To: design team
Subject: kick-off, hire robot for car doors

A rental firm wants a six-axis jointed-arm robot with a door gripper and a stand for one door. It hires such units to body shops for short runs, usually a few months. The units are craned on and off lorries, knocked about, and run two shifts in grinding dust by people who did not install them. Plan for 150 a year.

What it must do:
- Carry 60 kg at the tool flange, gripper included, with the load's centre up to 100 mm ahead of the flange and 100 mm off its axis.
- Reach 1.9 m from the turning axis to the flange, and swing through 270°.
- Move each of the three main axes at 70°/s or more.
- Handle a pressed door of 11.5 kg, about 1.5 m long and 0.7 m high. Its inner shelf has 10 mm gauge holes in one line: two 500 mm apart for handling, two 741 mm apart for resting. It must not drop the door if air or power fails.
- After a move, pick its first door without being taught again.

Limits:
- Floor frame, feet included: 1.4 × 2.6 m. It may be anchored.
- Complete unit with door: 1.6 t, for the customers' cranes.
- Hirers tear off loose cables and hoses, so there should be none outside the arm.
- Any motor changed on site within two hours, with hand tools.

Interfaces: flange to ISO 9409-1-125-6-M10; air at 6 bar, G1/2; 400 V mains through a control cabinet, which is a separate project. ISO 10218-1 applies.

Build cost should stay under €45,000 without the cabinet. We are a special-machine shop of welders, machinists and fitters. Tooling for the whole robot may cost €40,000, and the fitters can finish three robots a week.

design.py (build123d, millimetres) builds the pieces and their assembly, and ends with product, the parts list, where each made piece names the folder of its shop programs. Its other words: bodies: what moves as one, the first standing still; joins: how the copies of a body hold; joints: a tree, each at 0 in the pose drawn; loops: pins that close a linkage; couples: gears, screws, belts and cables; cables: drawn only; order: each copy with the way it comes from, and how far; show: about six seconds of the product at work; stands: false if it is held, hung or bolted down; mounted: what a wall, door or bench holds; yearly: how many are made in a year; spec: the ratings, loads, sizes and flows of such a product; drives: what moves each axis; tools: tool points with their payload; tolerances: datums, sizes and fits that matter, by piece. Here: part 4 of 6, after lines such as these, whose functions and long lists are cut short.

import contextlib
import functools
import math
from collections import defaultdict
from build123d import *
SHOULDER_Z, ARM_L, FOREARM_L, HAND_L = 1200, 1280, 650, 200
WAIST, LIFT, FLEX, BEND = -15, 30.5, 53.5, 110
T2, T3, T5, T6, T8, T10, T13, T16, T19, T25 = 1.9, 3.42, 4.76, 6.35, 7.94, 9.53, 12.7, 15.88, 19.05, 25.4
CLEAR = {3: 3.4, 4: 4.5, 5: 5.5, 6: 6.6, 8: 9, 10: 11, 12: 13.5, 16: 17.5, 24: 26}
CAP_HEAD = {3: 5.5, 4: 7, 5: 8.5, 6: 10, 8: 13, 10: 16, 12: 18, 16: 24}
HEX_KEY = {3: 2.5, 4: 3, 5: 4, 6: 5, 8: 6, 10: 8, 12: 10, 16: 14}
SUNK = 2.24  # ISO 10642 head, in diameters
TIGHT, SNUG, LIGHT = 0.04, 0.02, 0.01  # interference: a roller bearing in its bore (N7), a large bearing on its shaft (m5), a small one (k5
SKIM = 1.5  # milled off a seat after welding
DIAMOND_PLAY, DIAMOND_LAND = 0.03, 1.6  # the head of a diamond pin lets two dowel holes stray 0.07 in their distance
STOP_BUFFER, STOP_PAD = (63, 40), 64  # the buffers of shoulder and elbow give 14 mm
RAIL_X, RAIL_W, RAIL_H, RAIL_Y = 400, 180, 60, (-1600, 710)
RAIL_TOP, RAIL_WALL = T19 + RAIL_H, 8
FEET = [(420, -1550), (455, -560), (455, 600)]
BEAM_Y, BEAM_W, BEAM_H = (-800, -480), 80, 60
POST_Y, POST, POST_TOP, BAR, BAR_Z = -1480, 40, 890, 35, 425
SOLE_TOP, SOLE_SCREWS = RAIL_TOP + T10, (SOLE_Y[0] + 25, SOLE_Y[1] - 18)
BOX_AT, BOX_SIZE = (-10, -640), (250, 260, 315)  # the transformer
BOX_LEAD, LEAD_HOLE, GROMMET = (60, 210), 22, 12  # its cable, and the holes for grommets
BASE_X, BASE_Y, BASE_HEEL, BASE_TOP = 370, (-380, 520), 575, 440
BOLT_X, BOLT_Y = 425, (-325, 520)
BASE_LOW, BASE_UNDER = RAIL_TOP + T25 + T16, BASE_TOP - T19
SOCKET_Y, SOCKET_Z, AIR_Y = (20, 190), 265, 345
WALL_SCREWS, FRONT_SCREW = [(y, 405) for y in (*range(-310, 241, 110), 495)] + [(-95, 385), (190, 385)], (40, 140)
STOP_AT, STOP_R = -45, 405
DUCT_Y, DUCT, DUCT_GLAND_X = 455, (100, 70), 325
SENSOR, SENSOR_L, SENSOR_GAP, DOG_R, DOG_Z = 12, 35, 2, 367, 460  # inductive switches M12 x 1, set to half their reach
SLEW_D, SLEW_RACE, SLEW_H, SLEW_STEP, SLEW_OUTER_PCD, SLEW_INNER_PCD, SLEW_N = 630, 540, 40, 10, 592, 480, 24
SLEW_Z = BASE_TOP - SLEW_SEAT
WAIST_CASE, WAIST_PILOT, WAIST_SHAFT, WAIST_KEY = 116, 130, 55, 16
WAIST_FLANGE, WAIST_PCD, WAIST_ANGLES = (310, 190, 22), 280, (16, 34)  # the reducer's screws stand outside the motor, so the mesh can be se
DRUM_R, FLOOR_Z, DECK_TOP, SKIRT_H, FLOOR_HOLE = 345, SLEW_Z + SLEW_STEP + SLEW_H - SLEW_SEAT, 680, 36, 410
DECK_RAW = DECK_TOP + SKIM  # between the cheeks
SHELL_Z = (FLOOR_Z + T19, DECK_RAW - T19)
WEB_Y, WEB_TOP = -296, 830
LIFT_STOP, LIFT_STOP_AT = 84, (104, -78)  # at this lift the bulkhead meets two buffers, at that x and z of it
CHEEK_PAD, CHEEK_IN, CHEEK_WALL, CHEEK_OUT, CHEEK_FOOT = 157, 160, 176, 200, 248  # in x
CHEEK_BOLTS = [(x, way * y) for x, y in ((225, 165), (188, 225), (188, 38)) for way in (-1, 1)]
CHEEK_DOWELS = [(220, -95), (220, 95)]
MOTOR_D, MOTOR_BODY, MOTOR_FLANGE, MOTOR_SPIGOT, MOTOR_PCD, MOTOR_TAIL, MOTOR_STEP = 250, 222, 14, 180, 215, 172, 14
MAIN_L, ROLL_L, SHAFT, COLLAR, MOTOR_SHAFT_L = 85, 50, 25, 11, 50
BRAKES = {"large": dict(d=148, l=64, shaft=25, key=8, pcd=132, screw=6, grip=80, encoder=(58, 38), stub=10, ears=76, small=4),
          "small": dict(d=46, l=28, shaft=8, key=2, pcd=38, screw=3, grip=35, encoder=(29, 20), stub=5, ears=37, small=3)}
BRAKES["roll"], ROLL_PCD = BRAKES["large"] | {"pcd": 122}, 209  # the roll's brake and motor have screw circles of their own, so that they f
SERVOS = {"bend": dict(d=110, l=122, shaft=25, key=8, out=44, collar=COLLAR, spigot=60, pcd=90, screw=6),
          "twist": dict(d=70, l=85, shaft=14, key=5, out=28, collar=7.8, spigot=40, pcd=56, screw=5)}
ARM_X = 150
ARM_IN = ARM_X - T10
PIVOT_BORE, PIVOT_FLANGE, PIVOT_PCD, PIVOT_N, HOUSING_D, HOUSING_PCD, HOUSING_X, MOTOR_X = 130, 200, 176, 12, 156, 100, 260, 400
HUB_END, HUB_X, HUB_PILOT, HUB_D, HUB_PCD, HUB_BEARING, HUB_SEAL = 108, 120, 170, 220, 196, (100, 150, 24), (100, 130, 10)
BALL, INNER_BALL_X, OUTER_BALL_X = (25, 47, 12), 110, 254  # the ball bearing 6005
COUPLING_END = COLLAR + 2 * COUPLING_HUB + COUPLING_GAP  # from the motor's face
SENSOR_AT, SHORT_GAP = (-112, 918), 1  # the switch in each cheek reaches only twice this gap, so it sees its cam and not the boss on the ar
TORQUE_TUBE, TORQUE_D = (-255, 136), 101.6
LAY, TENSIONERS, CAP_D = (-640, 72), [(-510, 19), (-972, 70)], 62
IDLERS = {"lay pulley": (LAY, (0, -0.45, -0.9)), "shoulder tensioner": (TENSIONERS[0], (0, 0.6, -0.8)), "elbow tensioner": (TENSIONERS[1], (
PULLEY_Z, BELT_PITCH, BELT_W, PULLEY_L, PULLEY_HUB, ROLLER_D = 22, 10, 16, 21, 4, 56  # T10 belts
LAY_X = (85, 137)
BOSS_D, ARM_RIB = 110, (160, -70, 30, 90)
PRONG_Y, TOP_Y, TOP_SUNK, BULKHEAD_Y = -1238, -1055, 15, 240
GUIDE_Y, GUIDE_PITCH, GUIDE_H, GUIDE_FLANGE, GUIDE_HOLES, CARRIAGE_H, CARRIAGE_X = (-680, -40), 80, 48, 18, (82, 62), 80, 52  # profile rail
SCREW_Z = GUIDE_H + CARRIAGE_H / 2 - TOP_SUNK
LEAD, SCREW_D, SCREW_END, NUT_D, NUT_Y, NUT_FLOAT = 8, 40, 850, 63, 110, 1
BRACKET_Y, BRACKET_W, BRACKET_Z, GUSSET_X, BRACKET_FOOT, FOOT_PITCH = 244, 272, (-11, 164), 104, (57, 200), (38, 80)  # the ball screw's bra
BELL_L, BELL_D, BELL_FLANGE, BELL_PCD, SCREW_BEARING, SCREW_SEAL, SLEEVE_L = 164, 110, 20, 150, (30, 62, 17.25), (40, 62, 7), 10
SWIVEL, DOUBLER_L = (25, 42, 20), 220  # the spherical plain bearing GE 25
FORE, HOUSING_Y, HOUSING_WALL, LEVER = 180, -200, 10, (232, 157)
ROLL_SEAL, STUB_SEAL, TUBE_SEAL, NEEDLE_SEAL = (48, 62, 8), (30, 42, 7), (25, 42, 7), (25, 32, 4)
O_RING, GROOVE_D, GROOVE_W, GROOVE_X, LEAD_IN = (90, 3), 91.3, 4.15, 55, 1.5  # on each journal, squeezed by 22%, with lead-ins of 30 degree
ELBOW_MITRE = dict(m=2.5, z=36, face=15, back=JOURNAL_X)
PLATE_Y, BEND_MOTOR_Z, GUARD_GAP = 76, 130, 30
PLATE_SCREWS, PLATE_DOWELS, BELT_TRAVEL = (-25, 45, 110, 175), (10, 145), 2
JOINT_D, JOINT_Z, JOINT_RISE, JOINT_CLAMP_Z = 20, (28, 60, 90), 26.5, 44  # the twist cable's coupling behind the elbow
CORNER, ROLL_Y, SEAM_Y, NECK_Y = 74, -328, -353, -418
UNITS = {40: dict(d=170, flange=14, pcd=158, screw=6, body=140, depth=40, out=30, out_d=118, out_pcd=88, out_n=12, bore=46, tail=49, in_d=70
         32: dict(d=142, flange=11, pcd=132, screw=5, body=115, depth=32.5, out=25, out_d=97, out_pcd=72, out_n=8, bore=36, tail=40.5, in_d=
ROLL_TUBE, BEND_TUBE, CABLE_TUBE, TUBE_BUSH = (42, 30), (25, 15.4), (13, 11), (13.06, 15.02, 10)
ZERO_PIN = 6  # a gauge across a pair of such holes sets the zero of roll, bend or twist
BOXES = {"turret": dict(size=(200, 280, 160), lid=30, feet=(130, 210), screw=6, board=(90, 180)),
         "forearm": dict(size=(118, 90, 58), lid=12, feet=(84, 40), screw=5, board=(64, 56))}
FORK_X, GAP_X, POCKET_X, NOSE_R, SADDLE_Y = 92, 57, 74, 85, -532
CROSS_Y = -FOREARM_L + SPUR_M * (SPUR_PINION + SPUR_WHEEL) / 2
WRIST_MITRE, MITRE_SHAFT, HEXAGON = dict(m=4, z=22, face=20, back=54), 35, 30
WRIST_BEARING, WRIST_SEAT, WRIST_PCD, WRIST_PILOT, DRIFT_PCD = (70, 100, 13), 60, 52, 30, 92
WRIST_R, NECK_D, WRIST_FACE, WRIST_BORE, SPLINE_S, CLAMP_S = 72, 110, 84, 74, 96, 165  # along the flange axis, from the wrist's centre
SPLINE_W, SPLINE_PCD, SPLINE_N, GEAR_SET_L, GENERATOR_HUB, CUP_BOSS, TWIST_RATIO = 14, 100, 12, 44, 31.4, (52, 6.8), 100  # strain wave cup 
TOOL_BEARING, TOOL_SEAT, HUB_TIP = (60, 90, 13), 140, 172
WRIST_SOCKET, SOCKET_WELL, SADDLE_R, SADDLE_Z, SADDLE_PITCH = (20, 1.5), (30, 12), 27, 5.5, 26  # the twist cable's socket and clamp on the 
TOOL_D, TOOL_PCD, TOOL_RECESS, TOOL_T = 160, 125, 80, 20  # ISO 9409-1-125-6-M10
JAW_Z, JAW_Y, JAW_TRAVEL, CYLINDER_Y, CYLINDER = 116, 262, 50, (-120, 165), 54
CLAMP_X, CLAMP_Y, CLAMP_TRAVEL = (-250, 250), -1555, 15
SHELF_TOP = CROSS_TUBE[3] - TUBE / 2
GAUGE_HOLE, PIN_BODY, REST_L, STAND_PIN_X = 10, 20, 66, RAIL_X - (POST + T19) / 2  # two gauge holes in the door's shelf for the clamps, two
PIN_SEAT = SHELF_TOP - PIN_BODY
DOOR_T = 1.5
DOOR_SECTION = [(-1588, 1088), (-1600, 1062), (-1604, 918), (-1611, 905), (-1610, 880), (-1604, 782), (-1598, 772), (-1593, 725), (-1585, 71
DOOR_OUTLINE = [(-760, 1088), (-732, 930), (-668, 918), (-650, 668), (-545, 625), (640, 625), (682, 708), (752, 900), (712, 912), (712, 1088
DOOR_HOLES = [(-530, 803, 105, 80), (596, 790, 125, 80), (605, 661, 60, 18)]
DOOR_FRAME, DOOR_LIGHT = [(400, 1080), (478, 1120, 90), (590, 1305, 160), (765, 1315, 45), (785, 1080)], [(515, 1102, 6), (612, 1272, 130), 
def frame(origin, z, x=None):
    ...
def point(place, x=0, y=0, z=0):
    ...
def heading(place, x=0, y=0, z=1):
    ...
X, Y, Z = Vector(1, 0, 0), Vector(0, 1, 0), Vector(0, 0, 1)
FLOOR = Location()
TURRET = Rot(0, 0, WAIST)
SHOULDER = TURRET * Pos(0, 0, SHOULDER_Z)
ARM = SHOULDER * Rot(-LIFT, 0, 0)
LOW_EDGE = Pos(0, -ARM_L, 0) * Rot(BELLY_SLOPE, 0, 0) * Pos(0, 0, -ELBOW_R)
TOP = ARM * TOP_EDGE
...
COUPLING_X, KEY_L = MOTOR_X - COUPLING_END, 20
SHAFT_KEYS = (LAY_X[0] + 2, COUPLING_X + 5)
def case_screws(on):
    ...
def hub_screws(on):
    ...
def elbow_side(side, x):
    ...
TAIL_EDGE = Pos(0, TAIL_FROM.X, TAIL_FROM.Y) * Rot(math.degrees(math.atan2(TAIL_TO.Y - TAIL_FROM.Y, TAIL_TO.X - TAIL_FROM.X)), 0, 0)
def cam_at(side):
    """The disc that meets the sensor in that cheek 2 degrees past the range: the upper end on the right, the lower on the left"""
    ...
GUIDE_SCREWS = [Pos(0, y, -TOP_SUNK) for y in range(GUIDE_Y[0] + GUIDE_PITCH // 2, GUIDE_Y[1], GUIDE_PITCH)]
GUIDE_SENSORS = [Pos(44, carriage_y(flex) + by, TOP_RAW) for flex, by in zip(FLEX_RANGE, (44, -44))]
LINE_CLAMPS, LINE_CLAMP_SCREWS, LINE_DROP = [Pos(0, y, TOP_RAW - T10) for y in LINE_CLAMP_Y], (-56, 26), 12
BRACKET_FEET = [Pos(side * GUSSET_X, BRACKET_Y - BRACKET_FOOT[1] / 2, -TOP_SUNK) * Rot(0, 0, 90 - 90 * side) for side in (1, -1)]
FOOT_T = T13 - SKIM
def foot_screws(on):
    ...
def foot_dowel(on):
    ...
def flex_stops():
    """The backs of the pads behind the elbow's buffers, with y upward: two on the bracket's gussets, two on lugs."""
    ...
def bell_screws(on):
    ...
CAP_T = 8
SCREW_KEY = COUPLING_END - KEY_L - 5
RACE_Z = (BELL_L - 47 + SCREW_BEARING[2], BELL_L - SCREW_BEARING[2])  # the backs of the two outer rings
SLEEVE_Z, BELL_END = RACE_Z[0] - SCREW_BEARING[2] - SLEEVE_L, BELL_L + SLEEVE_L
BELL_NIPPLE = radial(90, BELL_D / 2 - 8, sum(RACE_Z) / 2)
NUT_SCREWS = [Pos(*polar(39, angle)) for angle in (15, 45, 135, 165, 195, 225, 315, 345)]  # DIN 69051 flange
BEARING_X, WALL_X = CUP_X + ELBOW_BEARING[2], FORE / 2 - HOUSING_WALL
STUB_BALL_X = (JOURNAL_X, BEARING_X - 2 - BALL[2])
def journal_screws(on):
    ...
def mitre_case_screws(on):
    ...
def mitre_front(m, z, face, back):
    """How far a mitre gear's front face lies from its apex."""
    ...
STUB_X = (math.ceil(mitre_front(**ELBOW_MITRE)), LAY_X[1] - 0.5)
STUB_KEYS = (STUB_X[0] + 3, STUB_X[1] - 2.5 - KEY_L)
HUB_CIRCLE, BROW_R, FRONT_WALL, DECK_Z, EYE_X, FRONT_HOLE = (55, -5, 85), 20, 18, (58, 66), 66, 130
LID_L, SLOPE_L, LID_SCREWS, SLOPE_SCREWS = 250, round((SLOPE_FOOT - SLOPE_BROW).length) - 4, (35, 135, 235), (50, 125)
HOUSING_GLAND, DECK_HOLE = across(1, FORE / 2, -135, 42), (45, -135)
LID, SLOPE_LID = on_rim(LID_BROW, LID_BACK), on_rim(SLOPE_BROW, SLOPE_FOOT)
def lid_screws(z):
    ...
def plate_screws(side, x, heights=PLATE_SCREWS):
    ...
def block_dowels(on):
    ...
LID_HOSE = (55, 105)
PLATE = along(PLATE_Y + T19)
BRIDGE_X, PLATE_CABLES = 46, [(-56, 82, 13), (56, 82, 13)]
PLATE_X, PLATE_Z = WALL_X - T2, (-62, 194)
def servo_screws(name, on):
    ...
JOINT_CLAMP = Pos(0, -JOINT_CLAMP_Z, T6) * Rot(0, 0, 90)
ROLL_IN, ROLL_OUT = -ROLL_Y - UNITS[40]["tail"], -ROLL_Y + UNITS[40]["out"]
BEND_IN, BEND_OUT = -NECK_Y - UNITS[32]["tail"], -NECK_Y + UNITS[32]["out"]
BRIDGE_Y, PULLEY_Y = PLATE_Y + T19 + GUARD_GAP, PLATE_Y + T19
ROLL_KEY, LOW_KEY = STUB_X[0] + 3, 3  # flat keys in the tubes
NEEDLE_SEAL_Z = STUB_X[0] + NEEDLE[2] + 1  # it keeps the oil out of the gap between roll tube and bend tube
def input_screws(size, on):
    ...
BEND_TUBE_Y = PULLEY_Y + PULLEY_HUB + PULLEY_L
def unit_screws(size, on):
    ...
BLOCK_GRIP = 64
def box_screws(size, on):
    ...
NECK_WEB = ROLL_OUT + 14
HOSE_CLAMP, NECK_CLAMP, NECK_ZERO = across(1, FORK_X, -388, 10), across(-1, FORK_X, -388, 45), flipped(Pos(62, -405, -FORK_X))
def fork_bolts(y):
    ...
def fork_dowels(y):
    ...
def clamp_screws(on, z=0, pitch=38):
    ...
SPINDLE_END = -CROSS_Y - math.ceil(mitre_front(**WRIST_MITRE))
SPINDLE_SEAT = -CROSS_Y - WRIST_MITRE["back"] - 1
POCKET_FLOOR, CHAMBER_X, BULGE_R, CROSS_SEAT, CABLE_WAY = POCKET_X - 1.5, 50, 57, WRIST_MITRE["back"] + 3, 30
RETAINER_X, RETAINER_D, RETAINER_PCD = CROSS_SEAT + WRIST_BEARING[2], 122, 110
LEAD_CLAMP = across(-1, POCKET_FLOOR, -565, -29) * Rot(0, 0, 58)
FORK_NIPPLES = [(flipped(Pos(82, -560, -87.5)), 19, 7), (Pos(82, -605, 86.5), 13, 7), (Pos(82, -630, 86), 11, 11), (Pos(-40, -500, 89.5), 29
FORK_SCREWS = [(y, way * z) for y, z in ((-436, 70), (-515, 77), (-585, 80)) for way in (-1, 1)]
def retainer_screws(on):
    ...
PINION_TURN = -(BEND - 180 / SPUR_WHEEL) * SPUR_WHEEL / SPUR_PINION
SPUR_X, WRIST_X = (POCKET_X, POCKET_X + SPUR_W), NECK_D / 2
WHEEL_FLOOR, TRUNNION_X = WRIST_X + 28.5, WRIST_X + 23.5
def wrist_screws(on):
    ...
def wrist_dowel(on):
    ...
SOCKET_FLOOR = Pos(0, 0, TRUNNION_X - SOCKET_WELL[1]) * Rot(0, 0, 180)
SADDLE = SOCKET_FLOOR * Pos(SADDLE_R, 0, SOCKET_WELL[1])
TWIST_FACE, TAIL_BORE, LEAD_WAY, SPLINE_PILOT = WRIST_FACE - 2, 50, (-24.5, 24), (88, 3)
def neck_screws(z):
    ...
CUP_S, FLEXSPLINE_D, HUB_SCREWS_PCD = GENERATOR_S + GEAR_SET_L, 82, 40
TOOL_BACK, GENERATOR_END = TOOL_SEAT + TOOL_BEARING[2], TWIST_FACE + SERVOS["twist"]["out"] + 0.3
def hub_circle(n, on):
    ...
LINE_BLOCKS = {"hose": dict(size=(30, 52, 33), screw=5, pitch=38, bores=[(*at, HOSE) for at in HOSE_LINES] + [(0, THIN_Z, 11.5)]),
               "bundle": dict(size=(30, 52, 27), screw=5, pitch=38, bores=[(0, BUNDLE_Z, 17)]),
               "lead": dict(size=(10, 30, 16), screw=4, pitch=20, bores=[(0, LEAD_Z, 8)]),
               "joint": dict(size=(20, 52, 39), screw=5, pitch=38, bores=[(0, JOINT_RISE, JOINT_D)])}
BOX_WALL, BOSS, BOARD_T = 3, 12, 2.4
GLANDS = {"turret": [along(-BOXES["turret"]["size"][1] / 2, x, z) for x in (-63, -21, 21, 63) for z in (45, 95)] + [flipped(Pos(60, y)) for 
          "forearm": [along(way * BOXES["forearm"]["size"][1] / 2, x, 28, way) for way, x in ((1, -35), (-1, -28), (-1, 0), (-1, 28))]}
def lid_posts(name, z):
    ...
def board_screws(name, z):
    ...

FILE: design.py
@piece
def make_transformer():
    w, deep, high = BOX_SIZE
    with BuildPart() as transformer:
        extrude(Pos(0, 0, 6) * rounded_box(w, deep, 8), high - 26, dir=Z)
        extrude(Pos(0, 0, high - 20) * rounded_box(w + 6, deep + 6, 10), 20, dir=Z)
        feet = [Pos(x - BOX_AT[0], y - BOX_AT[1], 6) for x, y in BOX_SCREWS]
        for foot in feet[::2]:
            extrude(rounded_box(40, BEAM_Y[1] - BEAM_Y[0] + 36, 4, (foot.position.X, 0)), 6, dir=Z)
        bore(feet, CLEAR[8], 6)
    return transformer.part


# Buffers, plugs and fasteners


@piece
def make_buffer():
    with BuildPart() as buffer:
        turned(steps(-9, (8, 0), (30, 28)), edge=1)
    return buffer.part


@piece
def make_stop_buffer():
    with BuildPart() as buffer:
        turned(steps(-12, (10, 0), STOP_BUFFER), edge=1)
    return buffer.part


@piece
def make_bumper():
    with BuildPart() as bumper:
        extrude(side_plane(0) * rounded_box(*BUMPER[1:], 6, (0, BUMPER[2] / 2)), BUMPER[0] / 2, both=True)
        bore([Pos(x, 0, BUMPER[2]) for x in BUMPER_SCREWS], CLEAR[8], BUMPER[2])
        bore([Pos(x, 0, BUMPER[2]) for x in BUMPER_SCREWS], 15, BUMPER[2] - 7)
    return bumper.part


@piece
def make_hole_plug(d, grip):
    with BuildPart() as plug:
        turned(steps(-grip, (d + 0.6, 0), (d + 14, 2, d + 11)), [(d / 2 - 1, -grip), (d / 2 - 1, 0), (0, 0), (0, 2)], edge=0)
        post(Pos(0, 0, 2), 12, 2)  # head of its spreading pin
    return plug.part


@piece
def make_grommet(d, cable):
    with BuildPart() as grommet:
        turned(steps(-6, (d + 0.6, 0), (1.25 * d, 2)), steps(-6, (cable, 2)), edge=0)
    return grommet.part


@piece
def make_grease_nipple():
    with BuildPart() as nipple:
        turned(steps(-5, (6, 0), (4.5, 5), (4.5, 6.5, 6.5), (6.5, 9, 3.5)), edge=0)
        extrude(hexagon(7), 3, dir=Z)
    return nipple.part


@piece
def make_key(w, h):
    with BuildPart() as key:
        extrude(slot(KEY_L, w), h, dir=Z)
    return key.part


@piece
def make_dowel(d, length):
    with BuildPart() as dowel:
        turned(steps(0, (d, length)), edge=d / 10)
    return dowel.part


@piece
def make_diamond_pin(d, length):
    """Its shank is a press fit in a reamed hole. Its head bears on two lands, at +y and -y, and is relieved at 60 degrees between them."""
    shank, slope = (length - 1) / 2, math.tan(math.radians(30))
    tip = d / 2 + DIAMOND_LAND / 2 / slope
    with BuildPart() as pin:
        turned(steps(0, (d + SNUG, shank), (d - DIAMOND_PLAY, length)), edge=d / 10)
        extrude(Pos(0, 0, shank) * (round_face(0, 0, d) - outline([(tip * slope, 0), (0, tip), (-tip * slope, 0), (0, -tip)])), length, dir=Z, mode=Mode.SUBTRACT)
    return pin.part


@piece
def make_pull_dowel(d, length, m):
    """ISO 8735, ground to m6: it is drawn out of its blind hole by the thread in its outer end."""
    with BuildPart() as dowel:
        turned(steps(-length, (d + LIGHT, 0)), edge=d / 10)
        tapped([FLOOR], m, d)
    return dowel.part


@piece
def make_washer(d, outer, thickness):
    with BuildPart() as washer:
        turned(steps(0, (outer, thickness)), steps(0, (d, thickness)), edge=0)
    return washer.part


@piece
def make_screw(kind, m, length):
    head = {"ISO4762": steps(-length, (m, 0), (CAP_HEAD.get(m, m), m)), "ISO10642": steps(-length, (m, (1 - SUNK) * m / 2), (m, 0, SUNK * m)),
            "ISO7380": steps(-length, (m, 0), (1.9 * m, 0.1 * m), (1.9 * m, 0.35 * m, 1.5 * m), (1.5 * m, 0.55 * m, 0.85 * m)), "ISO4017": steps(-length, (m, 0)),
            "ISO4026": steps(-length, (m - 1.2, 0.6 - length, m), (m, 0))}[kind]
    with BuildPart() as screw:
        turned(head, edge=0)
        with BuildSketch(Plane.XY.offset(head[-1][1])):
            RegularPolygon({"ISO4762": HEX_KEY.get(m, m), "ISO4017": 1.5 * m, "ISO4026": m / 2}.get(kind, 0.625 * m) / 2, 6, major_radius=False)
        extrude(amount=0.625 * m) if kind == "ISO4017" else extrude(amount=-0.4 * m, mode=Mode.SUBTRACT)
    return screw.part


# The panel that the gripper holds, in the floor's frame

DOOR_LEAN, DOOR_INNER = 11, -1530


def door_skin():
    outside = [(-1495, DOOR_SECTION[0][1]), *DOOR_SECTION, (DOOR_INNER, REST_Z)]
    inside = [(y + DOOR_T, min(max(z, REST_Z + DOOR_T), outside[0][1] - DOOR_T)) for y, z in outside]
    return side_plane(0) * outline(outside + inside[::-1])


@piece
def make_door():
    top = DOOR_SECTION[0][1]
    leaning = Pos(0, DOOR_SECTION[0][0] + 3, top) * Rot(-DOOR_LEAN, 0, 0) * Pos(0, 0, -top) * along(0)
    with BuildPart() as door:
        extrude(door_skin(), 800, both=True)
        for swage in DOOR_SWAGES:
            add(Solid.extrude(Pos(-800, -1.2, 0) * door_skin(), X * 1600) & Solid.extrude(along(-1700) * outline(swage), Y * 300))
        extrude(along(-1700) * outline(DOOR_OUTLINE), 300, dir=Y, mode=Mode.INTERSECT)
        for x, z, w, h in DOOR_HOLES:
            extrude(along(-1700) * rounded_box(w, h, 8, (x, z)), 300, dir=Y, mode=Mode.SUBTRACT)
        bore([along(-1700, x, z) for x, z in DOOR_PIERCINGS], 20, 300)
        block((-600, 660), (-1607, DOOR_INNER), (SHELF_TOP, SHELF_TOP + DOOR_T))  # inner shelf
        bore([Pos(x, CLAMP_Y, SHELF_TOP + DOOR_T) for x in (*CLAMP_X, -STAND_PIN_X, STAND_PIN_X)], GAUGE_HOLE, DOOR_T)
        extrude(Pos(0, 0, top) * outline(DOOR_NOTCH), 5, both=True, mode=Mode.SUBTRACT)
        for way, shift in ((1, 0), (-1, 70)):
            pillar = lambda points: outline([(way * x + shift, *rest) for x, *rest in points])
            extrude(leaning * (pillar(DOOR_FRAME) - pillar(DOOR_LIGHT)), DOOR_T, dir=heading(leaning, 0, 0, -1))
        extrude(GRIPPER * along(JAW_Y) * outline([(-16, 104, 5), (16, 104, 5), (16, 190, 40), (50, 254), (-50, 254), (-16, 190, 40)]), DOOR_T, dir=heading(GRIPPER, 0, 1, 0))  # foot of the pillar
    return door.part


DOOR_PIERCINGS = [(-728, 1029), (-674, 1029), (-372, 818), (598, 1015), (682, 1018)]
DOOR_NOTCH = [(-195, -1490), (-135, -1575), (-10, -1575), (50, -1490)]
DOOR_SWAGES = [[(505, 730, 8), (700, 730), (740, 848), (525, 848, 8), (505, 825, 8)], [(520, 672), (655, 672), (668, 700), (505, 700)], *([(x, 886), (x + 110, 886), (x + 116, 902), (x - 6, 902)] for x in (-470, -60, 385))]


# Assembly. Each call places copies on a body and adds its step to the order.
# All screws go in with medium thread-locker, and the slewing ring, the profile rail and the elbow's cups are bedded on a film of levelling resin; neither is drawn
# Plain dowels and shaft seals are sold oversize for their press fits, and are drawn at their nominal sizes

placed, bodies, joins, order = defaultdict(list), defaultdict(list), [], [[]]
FASTENERS = {"cap": ("Cap screw", "ISO4762"), "sunk": ("Sunk screw", "ISO10642"), "button": ("Button screw", "ISO7380"), "hex": ("Hexagon bolt", "ISO4017"), "set": ("Set screw", "ISO4026"),
             "dowel": ("Dowel", "ISO2338")}
standard = {}


def listed(vector):
    return [round(c, 6) + 0 for c in vector]


def copy_of(name, body, place):
    placed[name].append(place)
    bodies[body].append(f"{name}-{len(placed[name])}")
    return bodies[body][-1]


def step(what, way, travel=250):
    """The way is where the piece comes from, or a list of moves from its place outward."""
    order[-1].append({"put": what} | ({"path": [listed(move) for move in way]} if isinstance(way, list) else {"in_place": way} if isinstance(way, str) else {"from": listed(way), "travel": travel}))


def join(how, copies, *others):
    joins.extend([copy, other, how] for copy in copies for other in others)


def put(name, body, places, way=None, travel=250, **held):
    """Copies of one piece; each comes from where its place looks, if no way is given. held is weld=, press= and so on, with what it is joined to."""
    places = places if isinstance(places, list) else [places]
    copies, ways = [copy_of(name, body, place) for place in places], defaultdict(list)
    for copy, place in zip(copies, places):
        ways[tuple(listed(heading(place))) if way is None else 0].append(copy)
    for key, batch in ways.items():
        step(batch, Vector(key) if way is None else way, travel)
    for how, others in held.items():
        join(how, copies, *([others] if isinstance(others, str) else others))
    return copies if len(copies) > 1 else copies[0]


def unit(place, way, *parts, travel=250):
    """The parts of one bought unit, each (name, body), go in together."""
    copies = [copy_of(name, body, place) for name, body in parts]
    step(copies, way, travel)
    return copies


def screws(kind, m, length, body, places, way=None, **held):
    name = f"{FASTENERS[kind][0]} {'M' * (kind != 'dowel')}{m}x{length}"
    standard[name] = {"bought": f"{FASTENERS[kind][1]} {name.split()[-1]}"} | ({"finish": "blackened steel"} if kind != "dowel" else {})
    return put(name, body, list(places), way, length + (35 if kind == "set" else 12), **held)


def dowels(m, length, sunk_in, body, places, piece_name):
    screws("dowel", m, length, body, [p * Pos(0, 0, -sunk_in) for p in places], press=piece_name)


def diamond_pin(d, body, place, centre, piece_name):
    """It only clocks what a dowel or a spigot at the centre locates: its lands stand across the line between the two."""
    put(f"Diamond pin {d}x20", body, frame(point(place, z=-10), heading(place), centre.position - place.position), travel=32, press=piece_name)


def dowel_and_diamond(body, places, piece_name):
    dowels(8, 20, 10, body, places[:1], piece_name)
    diamond_pin(8, body, places[1], places[0], piece_name)


@contextlib.contextmanager
def aside(name, way, travel=400):
    """What is built as a group, and then put in."""
    order.append([])
    yield
    order[-2].append({"group": name, "steps": order.pop()})
    step([f"@{name}"], way, travel)


def all_at(place, places):
    return [place * p for p in places]


def keyed(place, body, d, start, low=False, way=None):
    put("Flat key" if low else "Key", body, place * frame((d / 2 - (LOW_KEY if low else KEYS[8][0]), 0, start + KEY_L / 2), X, Z), way, 40)


def coupling_hub(place, body):
    hub = put("Coupling hub", body, place)
    screws("set", 5, 12, body, [place * radial(COUPLING_SET[0], SHAFT / 2 + 12, COUPLING_SET[1])])
    return hub


def set_pulley(place, body):
    put("Pulley", body, place)
    screws("set", 5, 12, body, [place * pulley_set_screw(SHAFT / 2 + 12)])


def end_cap(place, body, screw=8, length=20):
    put({8: "End washer", 12: "Axle cap"}[screw], body, place, travel=40)
    screws("sunk", screw, length, body, [place * Pos(0, 0, CAP_T)])


def ball_bearing(place, inner, outer, way=1):
    return unit(place, heading(place) * way, ("Ball bearing inner", inner), ("Ball bearing outer", outer))


def brake_and_encoder(brake, size, place, fixed, moving, rotor):
    b, name = BRAKES[size], "Small" if size == "small" else "Large"
    unit(place, heading(place), (brake, fixed), (f"{brake} disc", moving))
    back = place * Pos(0, 0, b["l"])
    screws("cap", b["screw"], b["grip"], fixed, brake_screws(size, back))
    join("press", unit(back, heading(place), (f"{name} encoder", fixed), (f"{name} encoder disc", moving))[1:], rotor)  # the encoder's own clamp collar grips the stub
    screws("cap", b["small"], 8, fixed, encoder_screws(size, back * Pos(0, 0, 3)))


motors = {}


def disc_motor(axis, kind, place, fixed, moving, spider=None):
    """The motor is screwed on with its half of the coupling, which plugs into the spider."""
    length, back = MAIN_L if kind == "Main" else ROLL_L, -heading(place)
    with aside(f"{axis} motor", back, 250):
        motors[axis] = unit(place, back, (f"{kind} motor stator", fixed), (f"{kind} motor rotor", moving))
        brake_and_encoder(*(("Large brake", "large") if kind == "Main" else ("Roll brake", "roll")), flipped(place * Pos(0, 0, -length - MOTOR_STEP)), fixed, moving, motors[axis][1])
        if spider:
            join("press", [spider], coupling_hub(place * Pos(0, 0, COLLAR), moving))
    screws("cap", 12, 30, fixed, circle_of(4, MOTOR_PCD if kind == "Main" else ROLL_PCD, flipped(place * Pos(0, 0, -MOTOR_FLANGE)), 45))
    cover = flipped(place * Pos(0, 0, -length))
    put("Grommet", fixed, cover * COVER_GROMMET, travel=40, press=put("Motor cover", fixed, cover))
    screws("sunk", 5, 16, fixed, all_at(cover, cover_screws(cover_radius(MOTOR_STEP / 2), MOTOR_STEP / 2)))


def servo(axis, place, fixed, moving):
    with aside(f"{axis} motor", -heading(place), 200):
        motors[axis] = unit(place, Z, (f"{axis.capitalize()} motor stator", fixed), (f"{axis.capitalize()} motor rotor", moving))
        brake_and_encoder("Small brake", "small", flipped(place * Pos(0, 0, -SERVOS[axis]["l"])), fixed, moving, motors[axis][1])


def terminal_box(name, board, place, body, length):
    b, title = BOXES[name], name.capitalize()
    put(f"{title} box", body, place)
    screws("cap", b["screw"], length, body, box_screws(name, place * Pos(0, 0, BOX_WALL)))
    put("Gland", body, all_at(place, GLANDS[name]), travel=20)
    put(board, body, place * Pos(0, 0, BOSS))
    screws("cap", 3, 8, body, all_at(place, board_screws(name, BOSS + BOARD_T)))
    lid = place * Pos(0, 0, b["size"][2] - b["lid"])
    put(f"{title} box lid", body, lid)
    screws("cap", 4, 16, body, all_at(lid, lid_posts(name, 7)))


def floor_frame():
    rails = put("Rail", "base", [frame((side * RAIL_X, RAIL_Y[0], T19 + RAIL_H / 2), Y, -X) for side in (1, -1)], Z)
    for side, rail in zip((1, -1), rails):
        turn = Rot(0, 0, 90 - 90 * side)
        put("Foot plate", "base", [Pos(side * x, y) * turn for x, y in FEET], X * side, weld=rail)
        put("Rail pad", "base", [Pos(side * RAIL_X, y, RAIL_TOP) * turn for y in BOLT_Y], weld=rail)
    put("Cross beam", "base", [frame((-BEAM_L / 2, y, RAIL_TOP + BEAM_H / 2), X, Y) for y in BEAM_Y], Z, weld=rails)


def door_stand():
    with aside("door stand", [Y * 120, X * 1300]):
        posts = []
        for x in (RAIL_X, -RAIL_X):
            sole = put("Stand sole", "base", Pos(x, POST_Y, RAIL_TOP))
            posts.append(put("Stand post", "base", Pos(x, POST_Y, SOLE_TOP), weld=sole))
            put("Stand brace", "base", frame((x, POST_Y + POST / 2, SOLE_TOP + BRACE_RUN), Y - Z, X), (Y + Z).normalized(), weld=[sole, posts[-1]])
            rest = put("Door rest", "base", Pos(x, POST_Y - POST / 2, REST_Z - T6), -Y, weld=posts[-1])
            put("Door heel", "base", Pos(x, 0, REST_Z), -Y, weld=[rest, posts[-1]])
        put("Stand bar", "base", frame((POST / 2 - RAIL_X, POST_Y, BAR_Z), X, Y), -Y, weld=posts)
    screws("cap", 8, 20, "base", [Pos(x, y, SOLE_TOP) for x in (RAIL_X, -RAIL_X) for y in SOLE_SCREWS])


def stand_arms():
    """They are set to the first door, so that stand and gripper agree."""
    for side in (1, -1):
        pin = Pos(side * STAND_PIN_X, CLAMP_Y, PIN_SEAT)
        with aside(f"{'right' if side > 0 else 'left'} stand arm", [-Z * 40, Y * 200]):
            put("Stand arm", "base", Pos(side * STAND_PIN_X))
            put("Locating pin", "base", pin, travel=30)
            screws("cap", 8, 30, "base", [flipped(pin * Pos(0, 0, -20))])
        screws("cap", 8, 55, "base", [across(side, RAIL_X + POST / 2, POST_Y, z) for z in STAND_ARM_SCREWS])

WAIST_MOTOR, SETTING_LUG = WAIST_DRIVE * Pos(0, 0, -WAIST_CASE), WAIST_DRIVE * SETTING_SCREW * Pos(0, 0, 3)
REAR_WALL = Pos(0, BASE_HEEL - 3, BASE_LOW + 5) * Rot(90 + math.degrees(math.atan2(BASE_HEEL - BASE_Y[1], BASE_UNDER - BASE_LOW)), 0, 0)


def base():
    top = put("Base top", "base", FLOOR)
    walls = [put(f"Base {name} wall", "base", FLOOR, -Z, weld=top) for name in ("right", "left")]
    front = put("Base front wall", "base", along(BASE_Y[0] + T13, 0, BASE_LOW), weld=[top, *walls])
    put("Base rear wall", "base", REAR_WALL, Y, weld=walls)
    for side, wall in zip((1, -1), walls):
        put("Base foot", "base", [Pos(side * BOLT_X, y, BASE_LOW - T16) * Rot(0, 0, 90 - 90 * side) for y in BOLT_Y], -Z, weld=wall)
    put("Base duct", "base", frame((10 - BASE_X, DUCT_Y, BASE_TOP + DUCT[1] / 2), X, Y), Z, weld=top)
    put("Setting lug", "base", SETTING_LUG, -Z, weld=top)
    put("Harness hanger", "base", ROW_CLAMP, -Z, weld=top)
    stop = Rot(0, 0, STOP_AT) * along(0, STOP_R, BASE_TOP)
    put("Waist stop", "base", stop, Z, weld=top)
    put("Buffer", "base", [stop * STOP_HOLE * turn * Pos(0, 0, T19 / 2) for turn in (FLOOR, flipped(FLOOR))], travel=20)
    put("Sensor", "base", [p * Pos(0, 0, DOG_Z - BASE_TOP - SENSOR_GAP) for p in WAIST_SENSORS], travel=60)
    put("Sensor nut", "base", WAIST_SENSORS, travel=30)
    for socket, name in zip(SOCKETS, ("Power socket", "Signal socket")):
        put(name, "base", socket)
        screws("cap", 4, 12, "base", corners(SOCKET_HOLES, SOCKET_HOLES, socket * Pos(0, 0, 4)))
    put("Duct gland", "base", along(DUCT_Y - DUCT[0] / 2, DUCT_GLAND_X, BASE_TOP + DUCT[1] / 2), travel=30)
    screws("button", 8, 12, "base", [across(1, BASE_X, *at) for at in WALL_SCREWS] + [along(BASE_Y[0], *FRONT_SCREW)])
    put("Air coupler", "base", across(1, BASE_X, AIR_Y, SOCKET_Z))
    put("Large grommet", "base", along(BASE_Y[0], *BOX_LEAD), travel=30, press=front)
    put("Earth lug", "base", EARTH, travel=30)
    put("Toothed washer", "base", EARTH * Pos(0, 0, 1), travel=30)
    screws("cap", 6, 10, "base", [EARTH * Pos(0, 0, 1.7)])
    put("Harness clamp", "base", ROW_CLAMP, travel=40)
    screws("cap", 6, 35, "base", [ROW_CLAMP * p * Pos(0, 0, 24) for p in ROW_SCREWS])


def waist_drive():
    """The setting screw draws the pinion into the ring's teeth; then the reducer's screws are tightened."""
    turned_drive = WAIST_DRIVE * Rot(0, 0, -90)
    with aside("waist reducer", -Z, 500):
        step([copy_of("Waist reducer case", "base", WAIST_DRIVE), copy_of("Waist reducer output", "waist pinion", turned_drive), copy_of("Waist reducer input", "waist rotor", WAIST_DRIVE)], -Z)
        put("Waist pinion", "waist pinion", turned_drive * Pos(0, 0, PINION_Z), press="Waist reducer output-1")  # shrunk on; the key only backs the fit up
        end_cap(turned_drive * Pos(0, 0, PINION_Z + SLEW_H), "waist pinion", 12, 30)
    screws("cap", 12, 40, "base", [SETTING_LUG * Pos(0, 0, T19)])
    screws("cap", 12, 40, "base", waist_screws(flipped(WAIST_DRIVE * Pos(0, 0, -WAIST_FLANGE[2]))))
    disc_motor("waist", "Main", WAIST_MOTOR, "base", "waist rotor")
    put("Base hatch", "base", REAR_WALL, Y)
    screws("button", 5, 12, "base", [flipped(REAR_WALL * Pos(*at, -T2)) for at in HATCH_SCREWS])


SENSOR_FACE, GUIDE_SENSOR_FACE = ARM_X + CAP_T + SHORT_GAP - CHEEK_WALL, GUIDE_H - GUIDE_FLANGE - SENSOR_GAP - SKIM


def turret():
    at = lambda z: TURRET * Pos(0, 0, z)
    floor = put("Turret floor", "turret", at(FLOOR_Z))
    put("Gear guard", "turret", at(SHELL_Z[0]), weld=floor)
    shell = put("Turret shell", "turret", at(SHELL_Z[0]), weld=floor)
    deck = put("Turret deck", "turret", at(SHELL_Z[1]), weld=shell)
    put("Turret skirt", "turret", at(FLOOR_Z - SKIRT_H), -Z, weld=floor)
    put("Turret web", "turret", TURRET * along(WEB_Y, 0, DECK_RAW), Z, weld=deck)
    dog = TURRET * Rot(0, 0, STOP_AT + 180) * along(0)
    put("Waist dog", "turret", dog, heading(dog, 1, 0, 0), weld=[floor, shell])
    for side in (1, -1):
        put("Stop pad", "turret", TURRET * lift_stop(side), weld=put("Stop post", "turret", TURRET * Pos(side * LIFT_STOP_AT[0]), weld=deck))
    put("Stop buffer", "turret", [TURRET * lift_stop(side) * Pos(0, 0, T13) for side in (1, -1)], travel=30)
    dowels(12, 30, 15, "turret", all_at(TURRET, cheek_places(CHEEK_DOWELS, DECK_TOP)), deck)
    for name in ("Right cheek", "Left cheek"):
        put(name, "turret", TURRET, Z)
    screws("cap", 16, 40, "turret", [flipped(TURRET * p) for p in cheek_places(CHEEK_BOLTS, SHELL_Z[1])])
    ring = at(SLEW_Z)
    step([copy_of("Slewing ring inner", "turret", ring), copy_of("Slewing ring outer", "base", Pos(0, 0, SLEW_Z))], -Z)
    screws("cap", 12, 45, "turret", all_at(ring, SLEW_INNER_SCREWS))
    for sensor in all_at(TURRET, SHOULDER_SENSORS.values()):
        put("Short-reach sensor", "turret", flipped(sensor * Pos(0, 0, SENSOR_FACE)), heading(sensor), 60)
        put("Sensor nut", "turret", sensor, travel=30)
    put("Harness grip", "turret", at(DECK_RAW + T5), glue=put("Harness strap", "turret", at(DECK_RAW)))
    screws("cap", 6, 16, "turret", [TURRET * Pos(0, y, DECK_RAW + T5) for y in STRAP_SCREWS])
    bumper = TURRET * Pos(0, WEB_Y, WEB_TOP)
    put("Bumper", "turret", bumper)
    screws("cap", 8, 20, "turret", [bumper * Pos(x, 0, 7) for x in BUMPER_SCREWS])


BELL = TOP * along(BRACKET_Y + T19 - SKIM + BELL_FLANGE, 0, SCREW_Z)
ELBOW_MOTOR = BELL * Rot(0, 0, -90)


def padded_side(side, name, pad):
    inward = heading(ARM, -side, 0, 0)
    with aside(name.lower(), -inward, 250):
        plate = put(name, "arm", ARM, inward)
        put(pad, "arm", ARM * across(side), inward, weld=plate)
    return plate


def screw_bracket():
    """It is shifted on its seats until the screw runs true to the rail; then the dowels' holes are reamed through."""
    up, feet = heading(TOP), all_at(TOP, BRACKET_FEET)
    with aside("screw bracket", up):
        wall = put("Bracket wall", "arm", TOP * frame((0, BRACKET_Y, 0), Y, -X))
        for side, foot, stop in zip((1, -1), feet, all_at(TOP, flex_stops()[0])):
            gusset = put("Bracket gusset", "arm", TOP * Pos(side * GUSSET_X), weld=wall)
            put("Bracket foot", "arm", foot, -up, weld=[gusset, wall])
            put("Stop pad", "arm", stop, weld=gusset)
    screws("cap", 8, 20, "arm", [p for foot in feet for p in foot_screws(foot * Pos(0, 0, FOOT_T))])
    dowels(10, 20, T10 - SKIM, "arm", [foot_dowel(foot) for foot in feet], "Arm top-1")


def upper_arm():
    right, up = heading(ARM, 1, 0, 0), heading(TOP)
    sides = [padded_side(1, "Arm right side", "Reducer pad")]
    inner = [put("Arm top", "arm", TOP, -right), put("Arm bulkhead", "arm", TOP * frame((0, BULKHEAD_Y, 0), Y, -X), -right),
             put("Arm throat", "arm", ARM * TAIL_EDGE * Pos(0, 0, 1), -right), put("Arm torque tube", "arm", ARM * across(1, -ARM_IN, *TORQUE_TUBE), -right),
             put("Arm tie", "arm", ARM * LOW_EDGE, -right)]
    put("Arm partition", "arm", ARM, -right, weld=inner[0])
    sides.append(padded_side(-1, "Arm left side", "Hub pad"))
    join("weld", inner, *sides)
    join("weld", inner[:1], inner[1])
    for side, plate in zip((1, -1), sides):
        put("Arm boss", "arm", ARM * across(side, ARM_X, *cam_at(1)), weld=plate)
        put("Arm rib", "arm", TOP * across(side, ARM_X, *ARM_RIB[:2]), weld=plate)
    for stop in all_at(TOP, flex_stops()[1]):
        put("Stop pad", "arm", stop, up, weld=put("Stop lug", "arm", stop, up, weld=inner[0]))
    screw_bracket()
    put("Stop buffer", "arm", [TOP * stop * Pos(0, 0, T13) for pair in flex_stops() for stop in pair], travel=30)
    put("Line clamp", "arm", all_at(TOP, LINE_CLAMPS), [-up * 10, heading(TOP, 0, -900, 0)])
    screws("cap", 5, 30, "arm", [flipped(TOP * at * Pos(x, 0, -2 * LINE_DROP)) for at in LINE_CLAMPS for x in LINE_CLAMP_SCREWS])
    below = -heading(ARM) * 650
    step([copy_of("Shoulder reducer case", "arm", ARM * across(1)), copy_of("Shoulder reducer carrier", "turret", SHOULDER * across(1)), copy_of("Shoulder reducer input", "shoulder rotor", SHOULDER * across(1))], [-right * 25, below])
    screws("sunk", 12, 30, "arm", case_screws(ARM * across(1, ARM_X)))
    hub = put("Arm hub", "arm", ARM * across(-1), [right * 25, below])
    screws("sunk", 10, 25, "arm", hub_screws(ARM * across(-1, ARM_X)))
    put("Shoulder bearing outer", "arm", ARM * across(-1, HUB_X), press=hub)  # with its rollers; the inner ring comes on the trunnion
    put("Shoulder seal", "arm", ARM * across(-1, HUB_X + HUB_BEARING[2]), press=hub)
    put("Hub seal", "arm", flipped(ARM * across(-1, HUB_X - 1)), travel=30, press=hub)  # the bearing is packed with grease between its two seals
    for side in (1, -1):
        end_cap(ARM * across(side, ARM_X, *cam_at(side)), "arm", 8, 16)
    for body, (at, way) in IDLERS.items():
        axle = ARM * across(-1, 0, *at)
        with aside(body, heading(ARM, *way).normalized(), 400):
            shaft = put("Arm axle", "arm", axle)
            with aside(f"{body} on its bearings", -right, 100):
                wheel = put("Lay pulley" if at == LAY else "Tension roller", body, axle * Pos(0, 0, LAY_X[0]))
                for x, side in ((LAY_X[0], -1), (LAY_X[1] - BALL[2], 1)):
                    inner, outer = ball_bearing(axle * Pos(0, 0, x), "arm", body, side)
                    join("press", [inner], shaft)
                    join("press", [outer], wheel)
        for side in (1, -1):
            put("Axle ring", "arm", ARM * across(side, LAY_X[1], *at), heading(ARM, *way).normalized(), 400)
            end_cap(ARM * across(side, ARM_X, *at), "arm", 12, 40)
    step([copy_of("Guide rail", "arm", TOP), copy_of("Guide block", "carriage", CARRIAGE * Pos(0, 0, -SCREW_Z - TOP_SUNK))], up)
    for p in GUIDE_SCREWS:
        screws("cap", 8, 25, "arm", [TOP * p * Pos(0, 0, 17)])
        if abs(p.position.Y - carriage_y(FLEX)) < 70:
            order[-1][-1]["aside"] = {"Guide block-1": listed(heading(TOP, 0, -150, 0))}
    put("Sensor", "arm", [TOP * p * Pos(0, 0, GUIDE_SENSOR_FACE) for p in GUIDE_SENSORS], travel=60)
    put("Sensor nut", "arm", all_at(TOP, GUIDE_SENSORS), travel=40)
    with aside("carriage", up):
        carriage = put("Carriage", "carriage", CARRIAGE)
        for side in (1, -1):
            join("press", unit(CARRIAGE * across(side, CARRIAGE_X - SWIVEL[2]), right * side, ("Link bearing outer", "carriage"), ("Link bearing inner", "link"))[:1], carriage)
    screws("cap", 10, 90, "carriage", corners(*GUIDE_HOLES, CARRIAGE * Pos(0, 0, CARRIAGE_H / 2)))
    nut, back = CARRIAGE * along(NUT_Y), -heading(BELL)
    put("Striker", "carriage", nut, up)
    with aside("ball screw", back, 900):
        step([copy_of("Ball screw", "elbow rotor", ELBOW_MOTOR), copy_of("Ball nut", "carriage", nut)], up)
        front, rear = BELL * Pos(0, 0, RACE_Z[1]), flipped(BELL * Pos(0, 0, RACE_Z[0]))
        with aside("screw housing", back, 250):  # a tube through the empty rear outer ring drives the front inner ring onto the screw
            bell = put("Screw housing", "arm", BELL, back)
            put("Screw bearing outer", "arm", [front, rear], press=bell)
            put("Screw bearing inner", "elbow rotor", front, press="Ball screw-1")
            put("Screw seal", "arm", flipped(BELL * Pos(0, 0, BELL_END - 1)), -back, press=bell)  # its lip looks out, so that spent grease leaves toward the nut
        put("Screw bearing inner", "elbow rotor", rear, press="Ball screw-1")
        put("Seal sleeve", "elbow rotor", BELL * Pos(0, 0, SLEEVE_Z), back)
        put("Screw seal", "arm", flipped(BELL * Pos(0, 0, SLEEVE_Z + SLEEVE_L - 2)), press=bell)
        put("Lock nut", "elbow rotor", flipped(ELBOW_MOTOR * Pos(0, 0, SLEEVE_Z)))
        keyed(ELBOW_MOTOR, "elbow rotor", SHAFT, SCREW_KEY, way=[heading(ELBOW_MOTOR, 8, 0, 0), back * 150])
        half = flipped(ELBOW_MOTOR * Pos(0, 0, COUPLING_END))
        spider = put("Coupling spider", "elbow rotor", half, press=coupling_hub(half, "elbow rotor"))
    screws("cap", 10, 30, "arm", bell_screws(BELL * Pos(0, 0, BELL_FLANGE + T19 - SKIM)), [-back * 170, up * 300])
    put("Grease nipple", "arm", BELL * BELL_NIPPLE, travel=20)
    screws("cap", 8, 50, "carriage", [flipped(nut * p * Pos(0, 0, -14)) for p in NUT_SCREWS], [back * 65, up * 300])
    disc_motor("elbow", "Main", ELBOW_MOTOR, "arm", "elbow rotor", spider)


def shoulder(side):
    """The pivot of that side, with the shaft and the motor that it carries."""
    at, axis = SHOULDER * across(side), "shoulder" if side > 0 else "roll"
    rotor, out = f"{axis} rotor", heading(at)
    with aside(f"{rotor} shaft", out, 300):
        pivot = put("Shoulder flange" if side > 0 else "Shoulder trunnion", "turret", at)
        if side < 0:
            put("Shoulder bearing inner", "turret", at * Pos(0, 0, HUB_X), -out, 60, press=pivot)  # warmed, and pushed up to the shoulder
        shaft = put("Shoulder shaft", rotor, at, travel=400)
        for x, way in ((OUTER_BALL_X, 1), (INNER_BALL_X, -1))[:1 + (side < 0)]:
            inner, outer = ball_bearing(at * Pos(0, 0, x), rotor, "turret", way)
            join("press", [inner], shaft)
            join("press", [outer], pivot)
        put("Shaft spacer", rotor, at * Pos(0, 0, BALL_TOP))
        for start in SHAFT_KEYS:
            keyed(at, rotor, SHAFT, start)
        half = at * Pos(0, 0, COUPLING_X)
        spider = put("Coupling spider", rotor, half, press=coupling_hub(half, rotor))
        if side < 0:
            put("Pulley", rotor, flipped(at * Pos(0, 0, INNER_BALL_X)))
            end_cap(flipped(at * Pos(0, 0, LAY_X[0])), rotor)
    screws("cap", 12, 80 if side > 0 else 35, "turret", circle_of(PIVOT_N, PIVOT_PCD, at * Pos(0, 0, PIVOT_TOP), 15))
    put("Drive housing" if side > 0 else "Roll drive housing", "turret", at)
    screws("cap", 8, 25, "turret", [at * p * Pos(0, 0, 12) for p in HOUSING_SCREWS])
    disc_motor(axis, "Main" if side > 0 else "Roll", flipped(at * Pos(0, 0, MOTOR_X)), "turret", rotor, spider)


SPINDLE_TURN, ROLL_TURN = PINION_TURN - 90 - 180 / WRIST_MITRE["z"], 180 / ELBOW_MITRE["z"]
AXIS = FOREARM * along(0)
AHEAD, RIGHT = heading(AXIS), heading(FOREARM, 1, 0, 0)
CABLE_JOINT = FOREARM * Pos(0, BRIDGE_Y + T6 + JOINT_RISE)


def hollow_unit(size, seat, *on):
    """The unit's housing, output and input, each on (body, turned by)."""
    name = "Roll" if size == 40 else "Bend"
    step([copy_of(f"{name} reducer {part}", body, AXIS * Pos(0, 0, -seat) * Rot(0, 0, turn)) for part, (body, turn) in zip(("housing", "output", "input"), on)], AHEAD)


def wrist():
    ahead = heading(HAND)
    with aside("wrist", AHEAD, 400):
        put("Wrist body", "wrist", HAND)
        with aside("flange motor", ahead, 200):
            put("Twist motor flange", "wrist", HAND)
            servo("twist", HAND * Pos(0, 0, TWIST_FACE), "wrist", "twist rotor")
            screws("sunk", 5, 20, "wrist", servo_screws("twist", HAND * Pos(0, 0, SPLINE_S - SPLINE_PILOT[1])))
            put("Wave generator", "twist rotor", HAND)
            put("Shaft washer", "twist rotor", HAND * Pos(0, 0, GENERATOR_END), travel=30)
            screws("cap", 5, 12, "twist rotor", [HAND * Pos(0, 0, GENERATOR_END + 1.5)])
        put("Circular spline", "wrist", HAND)
        with aside("flange bearing", ahead, 120):
            housing = put("Twist housing", "wrist", HAND)
            inner, outer = unit(HAND * Pos(0, 0, TOOL_SEAT), ahead, ("Flange bearing inner", "tool"), ("Flange bearing outer", "wrist"))
            join("press", [outer], housing)
            put("Twist hub", "tool", HAND, -ahead, press=inner)
            put("Flexspline", "tool", HAND, -ahead)
            screws("cap", 8, 16, "tool", hub_circle(8, flipped(HAND * Pos(0, 0, CUP_S - CUP_BOSS[1]))))
        ring = put("Seal ring", "wrist", HAND)
        screws("cap", 5, 90, "wrist", all_at(HAND, neck_screws(CLAMP_S - 2)))
        put("Flange seal", "wrist", HAND * Pos(0, 0, TOOL_BACK + 2), press=ring)
        put("Tool flange", "tool", HAND)
        screws("cap", 8, 20, "tool", hub_circle(6, HAND * Pos(0, 0, HAND_L - TOOL_T)))
    for side, name, (kind, length, x) in ((1, "Bend wheel", ("cap", 40, WHEEL_FLOOR)), (-1, "Wrist trunnion", ("sunk", 35, TRUNNION_X))):
        at = WRIST * across(side)
        if side > 0:
            dowels(8, 20, 10, "wrist", wrist_dowel(at * Pos(0, 0, WRIST_X)), "Wrist body-1")
        with aside(f"{name.lower()} with its bearing", heading(at), 100):  # it is pressed into the fork by the outer ring
            hub = put(name, "wrist", at)
            inner, outer = unit(at * Pos(0, 0, WRIST_SEAT), -heading(at), ("Wrist bearing inner", "wrist"), ("Wrist bearing outer", "fork"))
            join("press", [inner], hub)
        join("press", [outer], "Fork-1")
        screws(kind, 8, length, "wrist", wrist_screws(at * Pos(0, 0, x)))
        if side < 0:
            put("Wrist socket", "wrist", at * SOCKET_FLOOR, travel=40)
            put("Wrist plug", "wrist", at * SOCKET_FLOOR, travel=40)
            put("Saddle clamp", "wrist", at * SADDLE, travel=40)
            screws("cap", 4, 10, "wrist", clamp_screws(at * SADDLE, 3, SADDLE_PITCH))
        cover = put("Fork cover", "fork", FOREARM * Pos(FORK_X if side > 0 else -FORK_X - T2), heading(at))
        screws("button", 4, 8, "fork", [FOREARM * across(side, FORK_X + T2, *p) for p in FORK_SCREWS])
        put("Fork plug", "fork", FOREARM * across(side, FORK_X + T2, -FOREARM_L), press=cover)


def fork():
    with aside("fork", AHEAD, 200):
        put("Fork", "fork", FOREARM, AHEAD)
        cross = FOREARM * across(1, 0, CROSS_Y)
        turned_cross = cross * Rot(0, 0, PINION_TURN)
        mitre = put("Wrist mitre gear", "bend pinion", turned_cross, [-RIGHT * 45, -AHEAD * 200])
        put("Pinion collar", "bend pinion", cross, travel=100)
        inner, outer = unit(cross * Pos(0, 0, CROSS_SEAT), RIGHT, ("Pinion bearing inner", "bend pinion"), ("Pinion bearing outer", "fork"))
        join("press", [outer], "Fork-1")
        put("Bearing retainer", "fork", cross * Pos(0, 0, RETAINER_X), travel=100)
        screws("sunk", 4, 12, "fork", retainer_screws(cross * Pos(0, 0, RETAINER_X + T3)))
        put("Bend pinion", "bend pinion", turned_cross, travel=100, press=[inner, mitre])
        put("Grease nipple", "fork", [FOREARM * nipple for nipple, *_ in FORK_NIPPLES], travel=20)
        put("Lead clamp", "fork", FOREARM * LEAD_CLAMP, travel=40)
        screws("button", 4, 25, "fork", clamp_screws(FOREARM * LEAD_CLAMP, LINE_BLOCKS["lead"]["size"][2], LINE_BLOCKS["lead"]["pitch"]))
        end_cap(flipped(turned_cross * Pos(0, 0, mitre_front(**WRIST_MITRE))), "bend pinion")
    screws("cap", 8, 130, "fork", all_at(FOREARM, fork_bolts(SADDLE_Y)))


def sealed_journal(side):
    journal = put("Elbow journal", "forearm", FOREARM * across(side))
    put("O-ring", "forearm", FOREARM * across(side, GROOVE_X + GROOVE_W / 2), -RIGHT * side, 30, press=journal)  # stretched onto the groove's floor
    return journal

def forearm():
    housing = put("Elbow housing", "forearm", FOREARM, AHEAD)
    put("Needle bearing", "forearm", [FOREARM * across(side, EYE_X + 2, *LEVER) for side in (1, -1)], press=housing)
    with aside("mitre case", -AHEAD):
        carrier = put("Seal carrier", "forearm", AXIS, press=put("Mitre case", "forearm", FOREARM))
        put("Roll seal", "forearm", AXIS * Pos(0, 0, PLATE_Y + 3 - ROLL_SEAL[2]), press=carrier)
    with aside("right journal", RIGHT, 150):
        filler = FOREARM * across(1, BEARING_X - 2)
        put("Oil cap", "forearm", filler, press=sealed_journal(1))
        put("Breather", "forearm", filler, travel=30)
    dowel_and_diamond("forearm", block_dowels(FOREARM * along(HOUSING_Y)), housing)
    put("Forearm block", "forearm", FOREARM, AHEAD)
    screws("cap", 8, 80, "forearm", corners(2 * CORNER, 2 * CORNER, FOREARM * along(HOUSING_Y - BLOCK_GRIP)))
    roll = AXIS * Rot(0, 0, ROLL_TURN)
    with aside("roll reducer", AHEAD, 450):
        hollow_unit(40, ROLL_Y, ("forearm", 0), ("fork", 0), ("roll tube", ROLL_TURN))
        tube = put("Roll tube", "roll tube", roll, -AHEAD)
        screws("cap", 4, 12, "roll tube", input_screws(40, flipped(roll * Pos(0, 0, ROLL_IN - 6))))
        put("Needle seal", "roll tube", roll * Pos(0, 0, NEEDLE_SEAL_Z), -AHEAD, press=tube)
        put("Needle bearing", "roll tube", roll * Pos(0, 0, STUB_X[0]), -AHEAD, press=tube)
    screws("cap", 6, 30, "forearm", unit_screws(40, FOREARM * along(ROLL_Y - UNITS[40]["flange"])))
    keyed(roll, "roll tube", ROLL_TUBE[0], ROLL_KEY, low=True, way=[heading(roll, 8, 0, 0), -AHEAD * 400])
    put("Roll mitre gear", "roll tube", roll, -AHEAD, 400, press=tube)
    left = FOREARM * across(-1)
    with aside("elbow stub", -RIGHT, 150):
        journal, stub = sealed_journal(-1), put("Elbow stub", "elbow stub", left)
        put("Stub seal", "forearm", left * Pos(0, 0, STUB_BALL_X[1] - 2 * STUB_SEAL[2]), press=journal)
        for x, way in zip(STUB_BALL_X, (-1, 1)):
            inner, outer = ball_bearing(left * Pos(0, 0, x), "elbow stub", "forearm", way)
            join("press", [inner], stub)
            join("press", [outer], journal)
        for start, way in zip(STUB_KEYS, (-1, 1)):
            keyed(left, "elbow stub", SHAFT, start, way=[heading(left, 8, 0, 0), heading(left) * way * 60])
        put("Stub mitre gear", "elbow stub", left, RIGHT)
        end_cap(flipped(left * Pos(0, 0, mitre_front(**ELBOW_MITRE))), "elbow stub")
    screws("sunk", 6, 25, "forearm", [p for side in (1, -1) for p in journal_screws(FOREARM * across(side, FORE / 2))])
    neck = put("Fork neck", "fork", FOREARM, AHEAD)
    screws("cap", 6, 25, "fork", output_screws(40, AXIS * Pos(0, 0, NECK_WEB)))
    plate, motor = FOREARM * PLATE, FOREARM * along(PLATE_Y, 0, BEND_MOTOR_Z, 1)
    with aside("motor plate", heading(FOREARM), 350):
        seat = put("Motor plate", "forearm", plate)
        servo("bend", motor, "forearm", "bend rotor")
        screws("button", 6, 30, "forearm", servo_screws("bend", motor * Pos(0, 0, T19)))
        set_pulley(motor * Pos(0, 0, T19), "bend rotor")
        rear, outer = ball_bearing(plate, "bend tube", "forearm", -1)
        join("press", [outer], seat)
        put("Tube seal", "forearm", flipped(plate * Pos(0, 0, T19)), AHEAD, 40, press=seat)
    put("Plate shim", "forearm", [FOREARM * Pos(x) for x in (PLATE_X, -WALL_X)], travel=350)
    put("Pull dowel 6x20", "forearm", [FOREARM * p for side in (1, -1) for p in plate_screws(side, FORE / 2, PLATE_DOWELS)], travel=40, press=seat)
    screws("sunk", 6, 25, "forearm", [FOREARM * p for side in (1, -1) for p in plate_screws(side, FORE / 2)])
    screws("cap", 6, 30, "forearm", mitre_case_screws(flipped(plate)))
    spindle, tube_at = AXIS * Rot(0, 0, SPINDLE_TURN), AXIS * Pos(0, 0, -BEND_TUBE_Y)
    with aside("bend reducer", AHEAD, 620):
        hollow_unit(32, NECK_Y, ("fork", 0), ("bend spindle", SPINDLE_TURN), ("bend tube", 0))
        hub = put("Bend hub", "bend tube", AXIS, -AHEAD)
        screws("cap", 4, 12, "bend tube", input_screws(32, flipped(AXIS * Pos(0, 0, BEND_IN - 6))))
        put("Bend tube", "bend tube", tube_at, -AHEAD, press=[hub, rear])  # in its rear bearing the tube is a push fit (h6)
        shaft = put("Bend spindle", "bend spindle", spindle)
        put("Tube bush", "bend spindle", spindle * Pos(0, 0, SPINDLE_END - TUBE_BUSH[2]), press=shaft)
        screws("cap", 6, 16, "bend spindle", output_screws(32, spindle * Pos(0, 0, BEND_OUT + 8)))
        mitre = flipped(spindle * Pos(0, 0, -CROSS_Y))
        put("Gear shim", "bend spindle", spindle * Pos(0, 0, SPINDLE_SEAT))  # picked to set the mitres' backlash
        put("Wrist mitre gear", "bend spindle", mitre, AHEAD, press=shaft)
    screws("cap", 5, 25, "fork", unit_screws(32, FOREARM * along(NECK_Y - UNITS[32]["flange"])))
    keyed(tube_at, "bend tube", BEND_TUBE[0], 2.5, low=True)
    set_pulley(FOREARM * along(PULLEY_Y, way=1), "bend tube")
    put("Bend belt", "forearm", FOREARM * along(PULLEY_Y + PULLEY_HUB + (PULLEY_L + BELT_W) / 2), "wound")  # the endless belt slides on together with this pulley
    put("Bridge spacer", "forearm", [FOREARM * along(PULLEY_Y, x, way=1) for x in (-BRIDGE_X, BRIDGE_X)])
    with aside("cable tube", -AHEAD, 650):
        bridge = put("Tube bridge", "forearm", FOREARM * along(BRIDGE_Y, way=1))
        conduit = put("Cable tube", "forearm", FOREARM * along(BRIDGE_Y + T6), glue=bridge)
    screws("cap", 5, 45, "forearm", [FOREARM * along(BRIDGE_Y + T6, x, way=1) for x in (-BRIDGE_X, BRIDGE_X)])
    put("Tube grommet", "forearm", all_at(FOREARM, [along(BRIDGE_Y + T6, way=1), along(-SPINDLE_END - 1)]), travel=20, press=conduit)
    holder = FOREARM * along(BRIDGE_Y, way=1) * JOINT_CLAMP
    with aside("cable coupling", -AHEAD, 100):
        put("Joint socket", "forearm", CABLE_JOINT, travel=60, clamp=put("Joint clamp", "forearm", holder))
    screws("cap", 5, 45, "forearm", clamp_screws(holder, LINE_BLOCKS["joint"]["size"][2]))
    put("Joint plug", "forearm", CABLE_JOINT, travel=20)
    dowel_and_diamond("fork", all_at(FOREARM, fork_dowels(NECK_Y)), neck)
    dowels(ZERO_PIN, 20, 13, "fork", [FOREARM * NECK_ZERO], neck)
    fork()
    wrist()
    lid = put("Housing lid", "forearm", FOREARM, heading(FOREARM))
    screws("cap", 5, 10, "forearm", all_at(FOREARM, lid_screws(T2)))
    put("Rubber strip", "forearm", FOREARM * SLOPE_LID * Pos(0, SLOPE_L / 2, T2), glue=lid)
    put("Grommet", "forearm", FOREARM * SLOPE_LID * Pos(*LID_HOSE, T2), travel=30, press=lid)
    put("Gland", "forearm", FOREARM * HOUSING_GLAND, travel=20)
    for side, journal in ((1, "Elbow journal-1"), (-1, "Elbow journal-2")):
        out = RIGHT * side
        put("Shim ring", "forearm", FOREARM * across(side, FORE / 2), travel=60)  # picked so that no end play is left
        with aside(f"{'right' if side > 0 else 'left'} elbow cup", out, 100):  # a tube through the cup's bore drives the inner ring onto the journal
            cup = put("Elbow cup", "arm", ARM * elbow_side(side, 0))
            outer, inner = unit(flipped(FOREARM * across(side, BEARING_X)), -out, ("Elbow bearing outer", "arm"), ("Elbow bearing inner", "forearm"))
            join("press", [outer], cup)
        join("press", [inner], journal)
    put("Pulley", "elbow stub", left * Pos(0, 0, STUB_BALL_X[1] + BALL[2]))
